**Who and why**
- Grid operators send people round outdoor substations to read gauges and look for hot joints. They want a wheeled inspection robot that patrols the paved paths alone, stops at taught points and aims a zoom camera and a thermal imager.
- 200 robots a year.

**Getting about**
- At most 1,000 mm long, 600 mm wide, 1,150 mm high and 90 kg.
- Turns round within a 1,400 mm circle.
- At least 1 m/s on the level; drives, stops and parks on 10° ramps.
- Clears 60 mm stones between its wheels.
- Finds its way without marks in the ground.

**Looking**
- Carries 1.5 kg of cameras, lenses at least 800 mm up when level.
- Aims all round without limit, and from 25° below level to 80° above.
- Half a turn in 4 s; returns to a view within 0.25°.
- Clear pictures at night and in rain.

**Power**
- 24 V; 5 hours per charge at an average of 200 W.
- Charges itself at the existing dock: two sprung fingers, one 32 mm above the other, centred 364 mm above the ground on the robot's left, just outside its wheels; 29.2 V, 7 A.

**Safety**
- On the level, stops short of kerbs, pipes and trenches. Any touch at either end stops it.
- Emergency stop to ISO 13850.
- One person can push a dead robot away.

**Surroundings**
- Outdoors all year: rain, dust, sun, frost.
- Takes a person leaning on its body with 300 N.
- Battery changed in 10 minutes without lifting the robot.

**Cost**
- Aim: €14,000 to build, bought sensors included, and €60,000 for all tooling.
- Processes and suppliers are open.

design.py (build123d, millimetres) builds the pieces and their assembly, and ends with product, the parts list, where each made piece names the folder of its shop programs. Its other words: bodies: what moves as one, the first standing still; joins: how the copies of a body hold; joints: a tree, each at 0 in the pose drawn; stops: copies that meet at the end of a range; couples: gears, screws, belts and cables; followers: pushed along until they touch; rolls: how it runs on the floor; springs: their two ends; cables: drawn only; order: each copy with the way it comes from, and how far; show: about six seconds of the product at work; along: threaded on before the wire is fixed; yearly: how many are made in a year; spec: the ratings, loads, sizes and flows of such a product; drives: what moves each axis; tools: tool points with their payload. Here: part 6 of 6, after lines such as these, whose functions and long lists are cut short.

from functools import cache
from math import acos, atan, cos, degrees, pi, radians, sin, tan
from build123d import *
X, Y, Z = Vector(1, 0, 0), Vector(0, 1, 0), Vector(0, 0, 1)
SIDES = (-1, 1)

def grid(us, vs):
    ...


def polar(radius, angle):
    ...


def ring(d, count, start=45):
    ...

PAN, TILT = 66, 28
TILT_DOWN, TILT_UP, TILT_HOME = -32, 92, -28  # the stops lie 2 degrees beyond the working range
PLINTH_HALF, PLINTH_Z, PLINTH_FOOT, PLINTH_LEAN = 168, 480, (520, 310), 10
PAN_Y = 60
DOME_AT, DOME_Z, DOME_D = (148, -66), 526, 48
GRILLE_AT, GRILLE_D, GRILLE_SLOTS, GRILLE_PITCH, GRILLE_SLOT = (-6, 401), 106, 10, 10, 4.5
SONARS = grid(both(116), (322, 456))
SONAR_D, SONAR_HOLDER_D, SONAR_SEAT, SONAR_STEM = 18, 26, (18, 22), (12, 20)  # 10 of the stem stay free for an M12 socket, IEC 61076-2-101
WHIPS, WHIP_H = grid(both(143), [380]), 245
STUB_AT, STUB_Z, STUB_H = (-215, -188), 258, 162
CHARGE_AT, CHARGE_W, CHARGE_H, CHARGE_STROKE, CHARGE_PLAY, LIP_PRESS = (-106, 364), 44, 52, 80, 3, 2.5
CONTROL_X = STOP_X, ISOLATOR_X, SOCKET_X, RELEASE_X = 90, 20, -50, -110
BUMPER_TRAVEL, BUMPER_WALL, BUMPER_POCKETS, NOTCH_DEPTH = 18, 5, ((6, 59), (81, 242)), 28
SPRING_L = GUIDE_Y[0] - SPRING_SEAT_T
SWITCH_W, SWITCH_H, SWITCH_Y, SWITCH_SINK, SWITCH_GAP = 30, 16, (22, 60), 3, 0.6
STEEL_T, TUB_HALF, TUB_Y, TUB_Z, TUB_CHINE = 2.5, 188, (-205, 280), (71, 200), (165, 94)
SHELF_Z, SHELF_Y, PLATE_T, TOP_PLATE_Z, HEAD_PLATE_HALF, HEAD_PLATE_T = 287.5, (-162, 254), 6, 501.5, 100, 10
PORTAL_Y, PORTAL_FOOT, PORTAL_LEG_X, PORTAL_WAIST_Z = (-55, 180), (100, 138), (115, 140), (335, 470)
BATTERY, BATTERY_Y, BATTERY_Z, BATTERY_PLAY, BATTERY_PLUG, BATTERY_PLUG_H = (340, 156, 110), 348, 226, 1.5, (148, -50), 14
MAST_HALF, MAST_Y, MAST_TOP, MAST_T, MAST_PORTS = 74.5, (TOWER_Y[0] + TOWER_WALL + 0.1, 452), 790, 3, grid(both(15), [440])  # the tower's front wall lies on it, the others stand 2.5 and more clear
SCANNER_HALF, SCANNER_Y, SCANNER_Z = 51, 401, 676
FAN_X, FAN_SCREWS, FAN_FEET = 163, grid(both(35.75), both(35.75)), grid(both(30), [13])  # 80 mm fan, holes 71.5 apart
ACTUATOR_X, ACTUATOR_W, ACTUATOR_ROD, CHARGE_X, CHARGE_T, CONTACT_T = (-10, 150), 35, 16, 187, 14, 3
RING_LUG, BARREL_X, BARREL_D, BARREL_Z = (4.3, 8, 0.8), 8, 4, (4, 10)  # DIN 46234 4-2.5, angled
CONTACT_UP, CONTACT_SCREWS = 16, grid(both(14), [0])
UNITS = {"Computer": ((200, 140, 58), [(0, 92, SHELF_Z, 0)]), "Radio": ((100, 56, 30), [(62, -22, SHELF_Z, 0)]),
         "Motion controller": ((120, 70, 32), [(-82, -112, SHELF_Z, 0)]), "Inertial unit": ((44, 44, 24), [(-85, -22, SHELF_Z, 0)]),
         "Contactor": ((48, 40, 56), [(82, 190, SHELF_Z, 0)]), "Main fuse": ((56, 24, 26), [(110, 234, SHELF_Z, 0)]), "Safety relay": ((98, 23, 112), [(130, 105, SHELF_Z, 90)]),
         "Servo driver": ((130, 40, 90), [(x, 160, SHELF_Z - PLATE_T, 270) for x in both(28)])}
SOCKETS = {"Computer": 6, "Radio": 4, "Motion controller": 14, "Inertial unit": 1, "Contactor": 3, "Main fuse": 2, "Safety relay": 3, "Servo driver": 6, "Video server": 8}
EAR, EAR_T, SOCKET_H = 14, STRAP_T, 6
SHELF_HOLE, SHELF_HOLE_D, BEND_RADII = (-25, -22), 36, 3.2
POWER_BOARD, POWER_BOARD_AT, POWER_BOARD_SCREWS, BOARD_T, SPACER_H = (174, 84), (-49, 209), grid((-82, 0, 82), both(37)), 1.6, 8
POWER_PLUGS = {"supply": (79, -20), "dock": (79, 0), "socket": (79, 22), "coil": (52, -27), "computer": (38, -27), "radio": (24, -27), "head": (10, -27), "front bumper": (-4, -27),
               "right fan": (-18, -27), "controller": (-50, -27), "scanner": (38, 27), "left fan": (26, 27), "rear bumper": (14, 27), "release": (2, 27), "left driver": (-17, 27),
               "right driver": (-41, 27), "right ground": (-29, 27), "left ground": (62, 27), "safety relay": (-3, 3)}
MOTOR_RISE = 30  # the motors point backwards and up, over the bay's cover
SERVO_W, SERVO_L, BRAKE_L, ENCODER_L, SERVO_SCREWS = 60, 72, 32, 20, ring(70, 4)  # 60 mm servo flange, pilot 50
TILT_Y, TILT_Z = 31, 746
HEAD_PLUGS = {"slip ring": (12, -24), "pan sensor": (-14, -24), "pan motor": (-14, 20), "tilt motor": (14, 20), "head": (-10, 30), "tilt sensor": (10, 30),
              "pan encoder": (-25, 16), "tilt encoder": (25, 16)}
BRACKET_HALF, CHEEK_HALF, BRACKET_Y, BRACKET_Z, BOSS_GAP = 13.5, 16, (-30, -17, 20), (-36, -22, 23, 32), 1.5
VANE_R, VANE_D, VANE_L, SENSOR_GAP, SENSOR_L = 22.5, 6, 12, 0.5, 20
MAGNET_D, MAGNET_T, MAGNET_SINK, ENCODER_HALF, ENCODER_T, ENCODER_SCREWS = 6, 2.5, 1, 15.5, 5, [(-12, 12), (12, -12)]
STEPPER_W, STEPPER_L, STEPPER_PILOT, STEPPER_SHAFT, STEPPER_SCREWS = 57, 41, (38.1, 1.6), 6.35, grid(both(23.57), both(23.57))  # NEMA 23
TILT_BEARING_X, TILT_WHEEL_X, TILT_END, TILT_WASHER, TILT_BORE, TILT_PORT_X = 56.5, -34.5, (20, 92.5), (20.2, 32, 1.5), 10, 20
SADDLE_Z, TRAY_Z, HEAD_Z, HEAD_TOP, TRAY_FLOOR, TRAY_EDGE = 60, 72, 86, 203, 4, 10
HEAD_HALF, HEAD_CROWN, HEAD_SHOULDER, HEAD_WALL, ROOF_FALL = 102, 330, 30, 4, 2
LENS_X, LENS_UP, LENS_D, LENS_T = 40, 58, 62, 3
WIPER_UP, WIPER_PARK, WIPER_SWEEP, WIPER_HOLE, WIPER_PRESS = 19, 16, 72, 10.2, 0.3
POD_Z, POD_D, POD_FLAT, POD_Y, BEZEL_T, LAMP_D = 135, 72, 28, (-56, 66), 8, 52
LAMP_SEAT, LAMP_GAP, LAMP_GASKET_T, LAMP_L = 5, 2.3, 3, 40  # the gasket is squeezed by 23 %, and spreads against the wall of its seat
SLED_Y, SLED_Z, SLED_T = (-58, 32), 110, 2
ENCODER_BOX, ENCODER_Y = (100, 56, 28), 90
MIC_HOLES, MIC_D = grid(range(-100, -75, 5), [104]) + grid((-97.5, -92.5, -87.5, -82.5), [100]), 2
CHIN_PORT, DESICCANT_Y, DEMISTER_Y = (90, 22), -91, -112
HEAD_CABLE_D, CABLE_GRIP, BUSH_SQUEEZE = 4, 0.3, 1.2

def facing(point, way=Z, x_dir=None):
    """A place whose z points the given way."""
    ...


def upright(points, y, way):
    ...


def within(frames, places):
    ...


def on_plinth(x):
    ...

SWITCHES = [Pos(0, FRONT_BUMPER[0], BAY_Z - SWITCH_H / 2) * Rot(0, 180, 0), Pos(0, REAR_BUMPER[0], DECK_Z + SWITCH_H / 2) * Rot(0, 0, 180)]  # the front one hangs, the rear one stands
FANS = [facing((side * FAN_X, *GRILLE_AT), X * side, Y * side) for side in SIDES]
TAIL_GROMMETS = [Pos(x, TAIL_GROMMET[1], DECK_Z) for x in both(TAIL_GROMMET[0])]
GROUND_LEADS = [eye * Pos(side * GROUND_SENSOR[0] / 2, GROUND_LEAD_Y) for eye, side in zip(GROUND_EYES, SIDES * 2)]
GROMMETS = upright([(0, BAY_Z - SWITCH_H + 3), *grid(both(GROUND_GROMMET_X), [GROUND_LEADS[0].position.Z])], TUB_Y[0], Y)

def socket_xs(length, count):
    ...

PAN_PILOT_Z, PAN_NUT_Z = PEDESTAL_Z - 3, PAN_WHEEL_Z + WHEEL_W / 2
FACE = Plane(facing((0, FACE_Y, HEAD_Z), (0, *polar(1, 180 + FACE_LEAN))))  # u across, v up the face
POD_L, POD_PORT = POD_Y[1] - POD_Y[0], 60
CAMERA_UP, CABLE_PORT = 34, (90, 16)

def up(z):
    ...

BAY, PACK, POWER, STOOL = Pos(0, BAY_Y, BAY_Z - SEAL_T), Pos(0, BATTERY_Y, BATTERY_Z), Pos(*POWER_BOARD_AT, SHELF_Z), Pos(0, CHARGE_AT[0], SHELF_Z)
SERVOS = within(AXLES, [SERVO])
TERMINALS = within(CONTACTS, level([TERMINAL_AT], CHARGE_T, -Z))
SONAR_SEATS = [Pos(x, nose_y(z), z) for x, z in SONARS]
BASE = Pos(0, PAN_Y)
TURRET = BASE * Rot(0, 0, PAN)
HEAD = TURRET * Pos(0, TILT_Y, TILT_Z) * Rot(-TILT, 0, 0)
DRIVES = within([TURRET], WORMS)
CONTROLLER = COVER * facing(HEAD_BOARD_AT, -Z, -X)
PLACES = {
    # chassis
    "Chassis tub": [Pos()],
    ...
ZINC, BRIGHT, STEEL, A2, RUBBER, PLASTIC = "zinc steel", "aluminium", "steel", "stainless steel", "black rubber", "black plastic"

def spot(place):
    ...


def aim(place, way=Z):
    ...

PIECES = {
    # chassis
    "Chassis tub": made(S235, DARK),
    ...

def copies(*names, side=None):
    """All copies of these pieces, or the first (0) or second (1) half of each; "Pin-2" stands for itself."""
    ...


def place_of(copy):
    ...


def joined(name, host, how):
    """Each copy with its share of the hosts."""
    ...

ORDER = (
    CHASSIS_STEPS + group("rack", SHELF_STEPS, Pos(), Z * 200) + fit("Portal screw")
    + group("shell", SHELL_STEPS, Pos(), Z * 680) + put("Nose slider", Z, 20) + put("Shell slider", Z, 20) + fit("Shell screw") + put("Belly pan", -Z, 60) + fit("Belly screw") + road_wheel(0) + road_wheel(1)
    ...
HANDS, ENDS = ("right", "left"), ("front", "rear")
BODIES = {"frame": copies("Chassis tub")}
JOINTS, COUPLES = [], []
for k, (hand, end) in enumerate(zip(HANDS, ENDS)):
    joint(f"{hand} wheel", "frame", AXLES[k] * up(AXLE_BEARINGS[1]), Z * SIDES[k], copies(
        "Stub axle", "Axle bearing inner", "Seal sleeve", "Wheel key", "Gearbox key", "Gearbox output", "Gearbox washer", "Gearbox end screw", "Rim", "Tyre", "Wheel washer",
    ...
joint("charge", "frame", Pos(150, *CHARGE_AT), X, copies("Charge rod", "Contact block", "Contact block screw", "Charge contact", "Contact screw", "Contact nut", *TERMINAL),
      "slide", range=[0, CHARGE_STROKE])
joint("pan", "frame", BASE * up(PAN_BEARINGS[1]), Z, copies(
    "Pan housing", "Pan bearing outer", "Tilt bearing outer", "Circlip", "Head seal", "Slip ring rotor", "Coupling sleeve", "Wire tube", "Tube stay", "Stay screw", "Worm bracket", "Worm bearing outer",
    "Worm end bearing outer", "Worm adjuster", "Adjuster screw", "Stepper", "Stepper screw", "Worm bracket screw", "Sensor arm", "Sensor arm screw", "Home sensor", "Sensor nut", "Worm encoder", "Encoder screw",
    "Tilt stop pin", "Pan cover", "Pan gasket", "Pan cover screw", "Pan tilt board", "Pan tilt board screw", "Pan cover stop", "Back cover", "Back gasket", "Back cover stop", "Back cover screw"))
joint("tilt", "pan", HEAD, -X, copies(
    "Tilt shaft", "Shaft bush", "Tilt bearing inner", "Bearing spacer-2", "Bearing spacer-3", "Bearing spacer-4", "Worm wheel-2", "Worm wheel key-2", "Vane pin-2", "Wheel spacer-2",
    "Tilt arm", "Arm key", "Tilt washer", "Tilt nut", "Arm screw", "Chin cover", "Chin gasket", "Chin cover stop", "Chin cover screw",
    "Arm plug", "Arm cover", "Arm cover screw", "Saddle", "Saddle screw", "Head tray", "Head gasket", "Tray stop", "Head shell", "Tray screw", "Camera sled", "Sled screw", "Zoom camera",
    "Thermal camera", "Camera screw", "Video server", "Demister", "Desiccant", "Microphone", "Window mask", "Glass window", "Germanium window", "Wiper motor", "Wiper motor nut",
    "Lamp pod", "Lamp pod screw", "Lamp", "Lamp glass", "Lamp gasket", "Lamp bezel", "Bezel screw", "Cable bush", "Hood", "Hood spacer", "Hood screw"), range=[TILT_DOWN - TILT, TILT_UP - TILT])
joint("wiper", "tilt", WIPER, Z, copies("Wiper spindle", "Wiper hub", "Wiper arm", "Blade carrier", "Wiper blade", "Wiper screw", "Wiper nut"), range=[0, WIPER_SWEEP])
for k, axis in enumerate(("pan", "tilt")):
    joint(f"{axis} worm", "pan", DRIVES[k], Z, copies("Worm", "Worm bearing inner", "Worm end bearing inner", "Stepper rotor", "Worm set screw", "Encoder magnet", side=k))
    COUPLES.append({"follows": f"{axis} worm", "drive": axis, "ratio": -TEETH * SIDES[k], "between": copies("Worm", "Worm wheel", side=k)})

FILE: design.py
# Screws and nuts on the wheels, casters, drives, shafts, arms and bumpers are set in threadlocker; the lamp pods, the wiper's bush and
# the screws that pass the walls of the head and the pan housing are bedded in sealant. Neither is drawn
JOINS = [join for how, pairs in {
    "weld": [*((name, "Chassis tub") for name in ("Front wall", "Bay floor", "Caster deck", "Guide seat")), ("Caster deck", "Bay floor"), ("Sensor perch", "Front wall"), ("Tail perch", "Caster deck"),
             ("Bridge leg", "Mast bridge"), *grid(("Mast bridge", "Bridge leg"), ("Caster deck", "Battery tray"))],  # MAG fillets
    "press": [("Axle bearing inner", "Stub axle"), ("Axle seal", "Axle housing"), ("Pan bearing outer", "Pan housing"), ("Tilt stop pin", "Pan housing"),
              ("Pan shaft", "Pan foot"), ("Pan foot dowel", "Pedestal"), ("Shaft bush", "Tilt shaft"),
              *((rod, f"{end.title()} bumper") for k, end in enumerate(ENDS) for rod in copies("Guide rod", side=k)),
              ("Head seal", "Pan housing"), ("Vane pin", "Worm wheel"), ("Worm bearing inner", "Worm"), ("Worm end bearing inner", "Worm"),
              ("Cable bush", "Head tray"), ("Coupling sleeve", "Slip ring rotor"), ("Coupling sleeve", "Wire tube"),
              ("Tyre", "Rim"),  # stretched on over adhesive
              # knurled inserts, melted into the nylon
              ("Shell insert", "Body shell"), ("Antenna pod insert", "Antenna pod"), ("Collar insert", "Collar ring"),
              # clinched: the sheet flows into a groove in the nut's shank
              ("Tub nut", "Chassis tub"), ("Ledge nut", "Front wall"), ("Floor nut", "Bay floor"), ("Deck nut", "Caster deck"), ("Mast stud", "Mast bridge"), ("Earth stud", "Mast bridge"),
              *((nut, sheet) for k, sheet in enumerate(("Guide seat", "Caster deck")) for nut in copies("Guide nut", side=k)), ("Battery clamp nut", "Battery tray"),
              ("Fan nut", "Fan bracket"), ("Hatch frame nut", "Hatch frame"), ("Panel frame nut", "Panel frame"), ("Mast nut", "Scanner mast"), ("Tongue nut", "Cap tongue"),
              ("Bracket nut", "Scanner bracket"), ("Stool nut", "Actuator stool"),
              *((nut, f"{end.title()} portal") for k, end in enumerate(ENDS) for nut in copies("Portal nut", side=k))],
    "glue": [("Hatch bond", "Body shell"), ("Hatch frame", "Hatch bond"), ("Panel bond", "Body shell"), ("Panel frame", "Panel bond"), ("Lamp boss", "Body shell"),
             ("Sill seal", "Tower"), ("Sill seal", "Scanner sill"), ("Finger grip-1", "Side panel-1"), ("Finger grip-2", "Side panel-2"), ("Finger grip-3", "Hatch"),
             ("Arch liner", "Body shell"), ("Charge seal", "Body shell"), ("Collar", "Collar ring"), ("Sonar holder", "Hatch"), ("Cap tongue", "Tower cap"), ("Wire tube", "Tube stay"),
             ("Window mask", "Head shell"), ("Glass window", "Head shell"), ("Germanium window", "Head shell"), ("Encoder magnet", "Worm"), ("Stop sleeve", "Guide rod"),
             ("Bearing spacer-5", "Pan shaft"), ("Ball bush", "Bumper guide"),
             # held by adhesive tape, and peeled off to be changed
             ("Arch seal", "Arch liner"), ("Neck seal", "Collar"), ("Tower gasket", "Tower"), ("Battery pad", "Battery"), ("Fan filter", "Body shell"), ("Scanner sill", "Scanner"),
             ("Tower cover gasket", "Tower"), ("Back gasket", "Pan housing"), ("Chin gasket", "Chin cover"),
             ("Hatch gasket", "Hatch frame"), ("Panel gasket", "Panel frame"), ("Microphone", "Head shell"), ("Demister", "Head tray"), ("Desiccant", "Chin cover")],
}.items() for pair in pairs for join in joined(*pair, how)]


# ---------------------------------------------------------------- cables

def lead(d, start, *corners, body="frame", finish=RUBBER):
    """A cable from one place to another; it leaves each along its z, and rounds the corners between."""
    *corners, end = corners
    points = [start.position, *map(Vector, corners), end.position]
    ways = [(b - a).normalized() for a, b in zip(points, points[1:])]
    stations = [(points[0], ways[0])]
    for corner, a, b in zip(points[1:], ways, ways[1:]):
        reach = BEND_RADII * d * tan(radians(a.get_angle(b) / 2))
        stations += [(corner - a * reach, a), (corner + b * reach, b)] * (reach > 0.1)
    return {"d": d, "finish": finish, "through": [[body, spot(Pos(p)), spot(Pos(way))] for p, way in [*stations, (points[-1], ways[-1])]]}


def out(place, distance):
    return (place * up(distance)).position


def above(place, z):
    return Vector(place.position.X, place.position.Y, z)


def jumper(d, start, end, z, **more):
    return lead(d, start, above(start, z), above(end, z), end, **more)


def seen_from(frame, *points):
    return [(frame * Pos(point)).position for point in points]


def socket(name, number, copy=0):
    length, _, height = UNITS[name][0] if name in UNITS else ENCODER_BOX
    return PLACES[name][copy] * Pos(socket_xs(length, SOCKETS[name])[number], 0, height + SOCKET_H)


def power_plug(name):
    return POWER * Pos(*POWER_PLUGS[name], SPACER_H + BOARD_T)


def head_plug(name):
    return CONTROLLER * Pos(*HEAD_PLUGS[name], BOARD_T)


def down_to(d, start, corners, end, **more):
    """It ends by running level to a socket, and dropping into it."""
    return lead(d, start, *corners, above(end, Vector(corners[-1]).Z), end, **more)


def through_shelf(k, low, high):
    x, y = (a + b for a, b in zip(SHELF_HOLE, ring(20, 5, 90)[k]))
    return [(x, y, low), (x, y, high)]


def from_plinth(d, x, lane, z, end, *corners, **more):
    """From the back of a control on the tail, past or through the mast."""
    start = on_plinth(x) * up(-36)
    first = out(start, -20)
    return down_to(d, start, [first, (lane, MAST_Y[0] + 25, z), (lane, MAST_Y[0] - 22, z), *corners], end, **more)


def behind_shelf(x, low, high):
    """Up between the equipment plate and the battery."""
    return [(x, SHELF_Y[1] + 5, z) for z in (low, high)]


def drive_leads(k):
    feed, bus, limits, *outputs = (socket("Servo driver", n, k) for n in range(SOCKETS["Servo driver"]))
    under, level_z = Vector(0, *polar(1, MOTOR_RISE - 90)), 150
    motor = [facing(out(SERVOS[k], along) + under * r, under) for along, r in ((SERVO_L - 28, SERVO_W / 2), (SERVO_L + 14, 29), (SERVO_L + BRAKE_L + 9, 26))]
    return [*(lead(d, start, above(start, level_z), out(end, (level_z - end.position.Z) / under.Z), end) for d, start, end in zip((7, 4, 5), outputs, motor)),
            down_to(4, limits, [above(limits, 141), *behind_shelf(limits.position.X, 141, 340 + 6 * k)], power_plug(f"{HANDS[k]} driver")),
            down_to(4, bus, [above(bus, level_z), *through_shelf(2 + k, level_z, 372 + 6 * k)], socket("Motion controller", 7 + k)),
            down_to(7, feed, [above(feed, 160), *through_shelf(1 + 3 * k, 160, 402 + 9 * k)], socket("Contactor", 0) * Pos(3.5 * SIDES[k]), finish=RED)]


def sonar_lead(k):
    start = facing(SONAR_SEATS[k].position + Y * (SONAR_SEAT[0] + SONAR_STEM[1]), Y)
    (x, y, _), z = out(start, 14), (352, 415, 346, 421)[k]
    return down_to(3, start, [out(start, 14), (x, y, z), *[(0, y, z)] * (x > 0)], socket("Motion controller", 1 + k))


def ground_lead(k):
    grommet, z = GROMMETS[1 + k], 340
    x, y, _ = out(grommet, 29)
    corners = [(x, GROUND_LEADS[k].position.Y, grommet.position.Z), out(grommet, 29), (x, y, z), (0.6 * min(x, 0), y, z)]
    return down_to(3.5, GROUND_LEADS[k], corners, socket("Motion controller", 12 + k))


def tail_lead(k):
    """From a rear ground sensor up through the deck, and between the equipment plate and the battery"""
    start, (x, y, _) = GROUND_LEADS[2 + k], TAIL_GROMMETS[k].position
    z = start.position.Z
    corners = [(2 * x, start.position.Y, z), (x, y, z), (x, y, 178), *behind_shelf(x, 178, 328)]
    return down_to(3.5, start, corners, power_plug(f"{HANDS[k]} ground"))


def charge_lead(side):
    """From a contact's lug back through the sleeve and over the actuator; its loop rolls out as the slide goes through the window."""
    middle, z, lane, top = CHARGE_AT[0], CHARGE_AT[1] + side * CONTACT_UP, CHARGE_AT[1] + ACTUATOR_W / 2 + 3, 430
    y, barrel, x = middle + side * 13, TERMINALS[side > 0] * Pos(BARREL_X, 0, BARREL_Z[1]), 92 - 2 * side
    corners = [out(barrel, 6), *[(CHARGE_X - 11, y, z + 3)] * (side < 0), (CHARGE_X - 21, y, lane)]
    tail = lead(3, barrel, *corners, Pos(100, y, lane), body="charge", finish=RED if side > 0 else RUBBER)
    bends = [(30, y, lane), (30, y, top), (126 - 2 * side, y, top), (x, PORTAL_Y[0] - 8, top), (x, 150, top)]
    return spliced(tail, down_to(3, Pos(45, y, lane), bends, power_plug("dock") * Pos(0, -2 * side)))


def in_head(d, start, corners, number):
    end = socket("Video server", number)
    x = socket_xs(ENCODER_BOX[0], SOCKETS["Video server"])[number]
    return lead(d, HEAD * Pos(start), *seen_from(HEAD, *corners, (x, ENCODER_Y, corners[-1][2])), end, body="tilt")


def in_turret(d, name, rise, corners, end):
    return lead(d, head_plug(name), out(head_plug(name), rise), *corners, end, body="pan")


def spliced(first, second, between=()):
    """One cable, with a free loop between two bodies."""
    return {**first, "through": [*first["through"], *between, *second["through"]]}


RED = "red rubber"
POD_AXIS, POD_BACK = HEAD_HALF + POD_FLAT, POD_Y[0] + POD_PORT
PAN_LEAD, TILT_LEAD = (drive * facing((0, STEPPER_W / 2 - 0.3, BRACKET_Z[3] + along), Y) for drive, along in zip(DRIVES, (20, 8)))
SENSOR_ENDS = within(PLACES["Home sensor"], [up(SENSOR_L)])
ENCODER_ENDS = within(DRIVES, upright([(0, BRACKET_Z[0] - ENCODER_T / 2)], ENCODER_HALF, Y))
BATTERY_END = PACK * Pos(*BATTERY_PLUG, BATTERY[2] + BATTERY_PLUG_H)
# A loose turn and a third round the tilt shaft; over the range its radius goes from 23 to 30
COIL_X, COIL_R = 50.5, 26
COIL = [TURRET * Pos(COIL_X - 0.65 * k, TILT_Y, TILT_Z) * Rot(20 - 45 * k, 0, 0) * up(COIL_R) for k in range(11)]
CABLES = [
    # supply
    jumper(9, BATTERY_END * Pos(0, -8), socket("Main fuse", 1), 382, finish=RED),
    jumper(4, BATTERY_END * Pos(0, 12), place_of("Earth stud-1") * up(12), 368, finish="green rubber"),
    jumper(4, BATTERY_END * Pos(0, 3), socket("Motion controller", 11), 423),
    from_plinth(9, ISOLATOR_X + 5, 28, 388, socket("Main fuse", 0), finish=RED),
    from_plinth(9, ISOLATOR_X - 5, 15, 402, socket("Contactor", 2), finish=RED),
    jumper(5, socket("Contactor", 2) * Pos(4, -2), power_plug("supply"), 372, finish=RED),
    jumper(3, socket("Contactor", 1), power_plug("coil"), 363),
    from_plinth(5, SOCKET_X, -30, 400, power_plug("socket")),
    *map(charge_lead, SIDES),
    # wheel drives
    *drive_leads(0), *drive_leads(1),
    # stop button, brake release and bumpers
    from_plinth(5, STOP_X, STOP_X, 424, socket("Safety relay", 2), (STOP_X, PORTAL_Y[1] - 10, 424)), jumper(6, socket("Safety relay", 0), power_plug("safety relay"), 437),
    jumper(3, socket("Safety relay", 1), socket("Contactor", 1) * Pos(4), 417), from_plinth(4, RELEASE_X, RELEASE_X, 425, power_plug("release")),
    down_to(3.5, SWITCHES[0] * Pos(0, SWITCH_Y[1], 5), [out(GROMMETS[0], 15), (0, TUB_Y[0] + 15, 255), *through_shelf(0, 255, 392)], power_plug("front bumper")),
    down_to(3.5, SWITCHES[1] * Pos(0, SWITCH_Y[1]), behind_shelf(0, SWITCHES[1].position.Z, 334), power_plug("rear bumper")),
    # computer, controller and what they read
    jumper(5, power_plug("computer"), socket("Computer", 2), 372), jumper(4, power_plug("radio"), socket("Radio", 0), 384),
    jumper(6, power_plug("controller"), socket("Motion controller", 5), 392), jumper(5, socket("Computer", 1), socket("Motion controller", 6), 384),
    jumper(4, socket("Computer", 0), socket("Inertial unit", 0), 368), jumper(5, socket("Computer", 5), socket("Radio", 1), 372),
    *(sonar_lead(k) for k in range(len(SONARS))), ground_lead(0), ground_lead(1), tail_lead(0), tail_lead(1),
    down_to(3, Pos(ACTUATOR_X[0], *CHARGE_AT), [(ACTUATOR_X[0] - 8, *CHARGE_AT)], socket("Motion controller", 10)),
    down_to(2, Pos(DOME_AT[0] - 4, DOME_AT[1] - 7, DOME_Z - 13), [(DOME_AT[0] - 4, DOME_AT[1] - 7, 506), (108, -70, 506), (108, 15, 506), (108, 15, 440)], socket("Motion controller", 9)),
    *(down_to(3, FANS[k] * Pos(40 * side, -25, 12), [(side * (FAN_X + 12), PORTAL_Y[1] - 18, GRILLE_AT[1] - 25)], power_plug(f"{hand} fan")) for k, (side, hand) in enumerate(zip(SIDES, HANDS))),
    *(down_to(5, Pos(x, SCANNER_Y + 22, SCANNER_Z - 14), [(x, SCANNER_Y + 22, z), (x, 335, z)], end) for (x, z), end in zip(MAST_PORTS, (power_plug("scanner"), socket("Computer", 4)))),
    # antennas
    *(down_to(3, Pos(x, y, PLINTH_Z - 14), [(x, y, 445), (0.5 * x, 200, 445)], socket("Radio", 2 + k)) for k, (x, y) in enumerate(WHIPS)),
    down_to(2.5, Pos(*STUB_AT, STUB_Z - 11), [(*STUB_AT, 236), (-170, STUB_AT[1], 236), (-170, STUB_AT[1], 338)], socket("Motion controller", 0)),
    # up to the slip ring, and on from its rotor
    *(down_to(4, BASE * Pos(x, 0, PAN_PILOT_Z - 34), [(x, PAN_Y, 445)], end) for x, end in ((-2.1, power_plug("head")), (2.1, socket("Computer", 3)))),
    in_turret(4, "slip ring", 14, seen_from(TURRET, (8, -22, 718), (0, 0, 718)), TURRET * up(PAN_PILOT_Z + 10)),
    in_turret(3, "pan motor", 16, [out(PAN_LEAD, 14)], PAN_LEAD), in_turret(3, "tilt motor", 14, [out(TILT_LEAD, 22)], TILT_LEAD),
    in_turret(2.5, "pan sensor", 10, [out(SENSOR_ENDS[0], 14)], SENSOR_ENDS[0]), in_turret(2.5, "tilt sensor", 12, [*seen_from(TURRET, (8, 20, 720)), out(SENSOR_ENDS[1], 10)], SENSOR_ENDS[1]),
    in_turret(2, "pan encoder", 10, [out(ENCODER_ENDS[0], 12)], ENCODER_ENDS[0]), in_turret(2, "tilt encoder", 10, [*seen_from(TURRET, (14, 0, 709)), out(ENCODER_ENDS[1], 20)], ENCODER_ENDS[1]),
    # round the tilt shaft, through its bore and the arm's cover into the head
    spliced(in_turret(HEAD_CABLE_D, "head", 18, seen_from(COIL[0], (0, -14, 0)), COIL[0]),
            in_head(HEAD_CABLE_D, (TILT_PORT_X + 14, 29, 0), [(TILT_PORT_X - 1.8, 29, 0), (TILT_PORT_X - 1.8, -2, 0), (55, 0, 0), (96.5, 0, 0), (94, 16, 26), (*CABLE_PORT, 56), (*CABLE_PORT, 152)], 7),
            [["pan", spot(place), aim(place, Y)] for place in COIL[1:]]),
    # in the head
    in_head(4, (LENS_X, 10, 140), [(LENS_X, 30, 140)], 5), in_head(4, (-LENS_X, 8, 140), [(-LENS_X, 30, 140)], 2),
    *(in_head(2.5, (side * POD_AXIS, POD_Y[0] + LAMP_GAP + LAMP_L, POD_Z), [(side * POD_AXIS, POD_BACK, POD_Z), (side * 78, POD_BACK, POD_Z)], number) for side, number in zip(SIDES, (1, 6))),
    in_head(2.5, FACE.from_local_coords((0, WIPER_UP, -58)), [FACE.from_local_coords((0, WIPER_UP, -66)), (0, -45, 130)], 3),
    in_head(2.5, (50, DEMISTER_Y, TRAY_Z + TRAY_FLOOR + 3), [(50, DEMISTER_Y, 100), (76, -80, 100), (76, 30, 124)], 4),
    in_head(2.5, (HEAD_WALL + 6 - HEAD_HALF, *MIC_HOLES[2]), [(-78, *MIC_HOLES[2]), (-78, 30, 124)], 0),
]

product = {
    "name": "Wheeled substation inspection robot",
    "yearly": 200,
    "pieces": {name: piece if "bought" in piece else {"folder": name.lower().replace(" ", "_"), **piece} for name, piece in PIECES.items()},
    "bodies": BODIES,
    "joins": JOINS,
    "joints": JOINTS,
    "couples": COUPLES,
    "stops": [{"joint": f"{end} bumper", "at": at, "between": [f"{name}-{2 * k + 1}" for name in pair]}
              for k, end in enumerate(ENDS) for at, pair in ((0, ("Rod washer", "Bumper guide")), (BUMPER_TRAVEL, ("Stop sleeve", "Spring seat")))]
    + [{"joint": "tilt", "at": end - TILT, "between": ["Tilt arm-1", "Tilt stop pin-1"]} for end in (TILT_DOWN, TILT_UP)],
    "followers": [{"joint": f"{end} switch", "between": copies("Switch plunger", f"{end.title()} bumper", side=k), "toward": -1} for k, end in enumerate(ENDS)],
    "springs": [{"copy": copy, "from": [f"{ENDS[k // 2]} bumper", spot(place_of(copy))], "to": ["frame", spot(place_of(copy) * up(SPRING_L))]} for k, copy in enumerate(copies("Bumper spring"))],
    "rolls": {"along": [0, -1, 0], "wheels": [[f"{hand} {wheel}", f"{tyre}-{k + 1}"] for wheel, tyre in (("wheel", "Tyre"), ("caster", "Caster tyre")) for k, hand in enumerate(HANDS)]},
    "drives": [
        # 0.64 N m x 40 at 80 %; 3000 rpm is 1.1 m/s. Backward torque, in braking or in a start in reverse, would lift the casters at 23 N m a wheel:
        # the drivers limit it to 18, and the brakes are set to give 20.5 at most. The peak is for forward torque only, which presses the casters down.
        # All ramps are 2.5 m/s2 (14 N m), so it stops from 1.1 m/s in 290; the ground sensors see a kerb, pipe or trench 380 ahead of the bumper, over a width of 600.
        # Backwards, in tight turns and within 1.5 m of what sonars or scanner see, it runs at 0.2 m/s, and so stops in 12 of the bumpers' 16 mm beyond their switches.
        # On slopes over 3 degrees the computer holds it to 0.7 m/s, and to 0.15 where it would run at 0.2.
        *[{"joint": f"{hand} wheel", "by": copies("Drive motor", "Drive rotor", side=k), "rated": 20, "peak": 50, "speed": 450, "brake": True} for k, hand in enumerate(HANDS)],
        # 0.3 N m at 600 rpm, 0.56 at 300 and 0.63 at a crawl, x 60 at 45 %, with the teeth packed in polyglycol worm-gear grease, NLGI 1.
        # At rest the worms lock themselves; on the move the holding current helps. The teeth are set to 0.1 degrees of play.
        {"joint": "pan", "by": ["Stepper-1", "Stepper rotor-1"], "rated": 8, "peak": 17, "speed": 60},
        {"joint": "tilt", "by": ["Stepper-2", "Stepper rotor-2"], "rated": 15, "peak": 17, "speed": 30},
        {"joint": "charge", "by": copies("Charge actuator", "Charge rod"), "rated": 100, "peak": 120, "speed": 20},
        {"joint": "wiper", "by": copies("Wiper motor", "Wiper spindle"), "rated": 0.3, "peak": 0.6, "speed": 180}],
    "tools": [{"on": "Camera sled-1", "at": spot(HEAD * Pos(0, -30, SLED_Z)), "payload_kg": 1.5}],  # it carries only its cameras; this is a reserve for heavier ones
    # Rails. Battery 25.6 V, 50 Ah: 30 A fuse and isolator (6 mm2), then the contactor and the power board (10 A fuse, 1.5 mm2).
    #   Plus and minus are drawn as one cable, though the minus passes fuse, isolator and contactor by
    #   The minus is bonded to the chassis at its own screw. Ties and the plugs on the cables' ends are not drawn
    #   Drives 25.6 V, 2 x 10 A, 2 x 26 A for a second: contactor to each servo driver (2.5 mm2).
    #   Logic 25 V, 8 A at most, each outlet with its own fuse: computer 3 A, head 2 A, controller and 5 V 2 A, radio 1 A, scanner 1 A, fans 1 A,
    #   safety relay, contactor coil and bumpers 1 A, brake release 1 A, steppers 3 A (both head axes draw 2.3 A at their rating, the charging actuator 0.4 A).
    #   5 V, 0.05 A on each board from its own regulator; 12 V, 1.8 A in the head from the video server.
    #   Charging 29.2 V, 7 A: both dock contacts, the plus through the board's relay, or the socket, then a 10 A fuse to the battery.
    #   The relay closes once the dock's voltage is seen. The battery reports charge, current and temperature by its CAN lead.
    #   Below 5 degrees its own board bars charging, and feeds its heater from the dock (2.7 A). In frost the heater also keeps the cells warm while they charge (about 1 A).
    # Wheels: each motor, brake and encoder has its own lead to its servo driver; a bus lead joins each driver to the motion controller.
    # Stop: both of the button's contacts go by a lead of their own to the safety relay, which tests them against each other. At once it cuts the steppers' supply
    #   and makes the drivers ramp down (0.45 s); after 0.6 s one contact drops the contactor, another the drivers' safe-torque-off inputs, and the brakes fall in.
    #   It closes again only if the contactor's mirror contact shows that it opened. The controller reads the relay's state and the switched lines, and does not
    #   move off if they disagree, nor without a new command. Computer, cameras and wiper stay on.
    # Power cut: the drivers ramp down on the energy that the motors give back, and let the brakes fall in only then.
    # Bumpers: each switch is an input of its own, which bars only that direction at both drivers (by their leads to the power board).
    # Brake release: while its button is held, both brakes get 24 V, 0.5 A from the battery or the charging socket, and the robot can be pushed.
    # Motion controller: four sonars, the two front ground sensors, charging actuator with its limit switches, dome lamp, stub antenna, battery, and the power board's signals,
    #   among them those of the two rear ground sensors, which are plugged in there.
    # Computer: scanner, inertial unit, radio (two whips), motion controller, and the slip ring's data ways.
    # Fans: switched outlets of the power board; the right one draws air in, the left one blows it out.
    # Slip ring: 24 V on two ways, minus on five, the steppers' supply on three beyond those, RS-485 on two, Ethernet on four, the shields on two.
    # The pan-tilt board drives both steppers, and reads both home sensors and the worms' encoders, which show any lost step.
    #   The Ethernet pairs pass it by in a plug of their own
    # Video server, fed through the tilt shaft: both cameras, both lamps, wiper, demister and microphone.
    "cables": CABLES,
    "order": ORDER,
    "show": [{"move": {"roll": 500, "pan": -PAN, "tilt": -TILT}, "seconds": 1.5}, {"move": {"pan": -PAN - 80, "tilt": 17}, "seconds": 1.5},
             {"move": {"tilt": 35, "wiper": WIPER_SWEEP}, "seconds": 0.7}, {"move": {"roll": 0, "pan": 0, "tilt": 0, "wiper": 0}, "seconds": 2.5}],
    "spec": {"grams": 80400, "volts": 24, "watts": 200, "run_hours": 5, "size": [540, 877, None]},
}
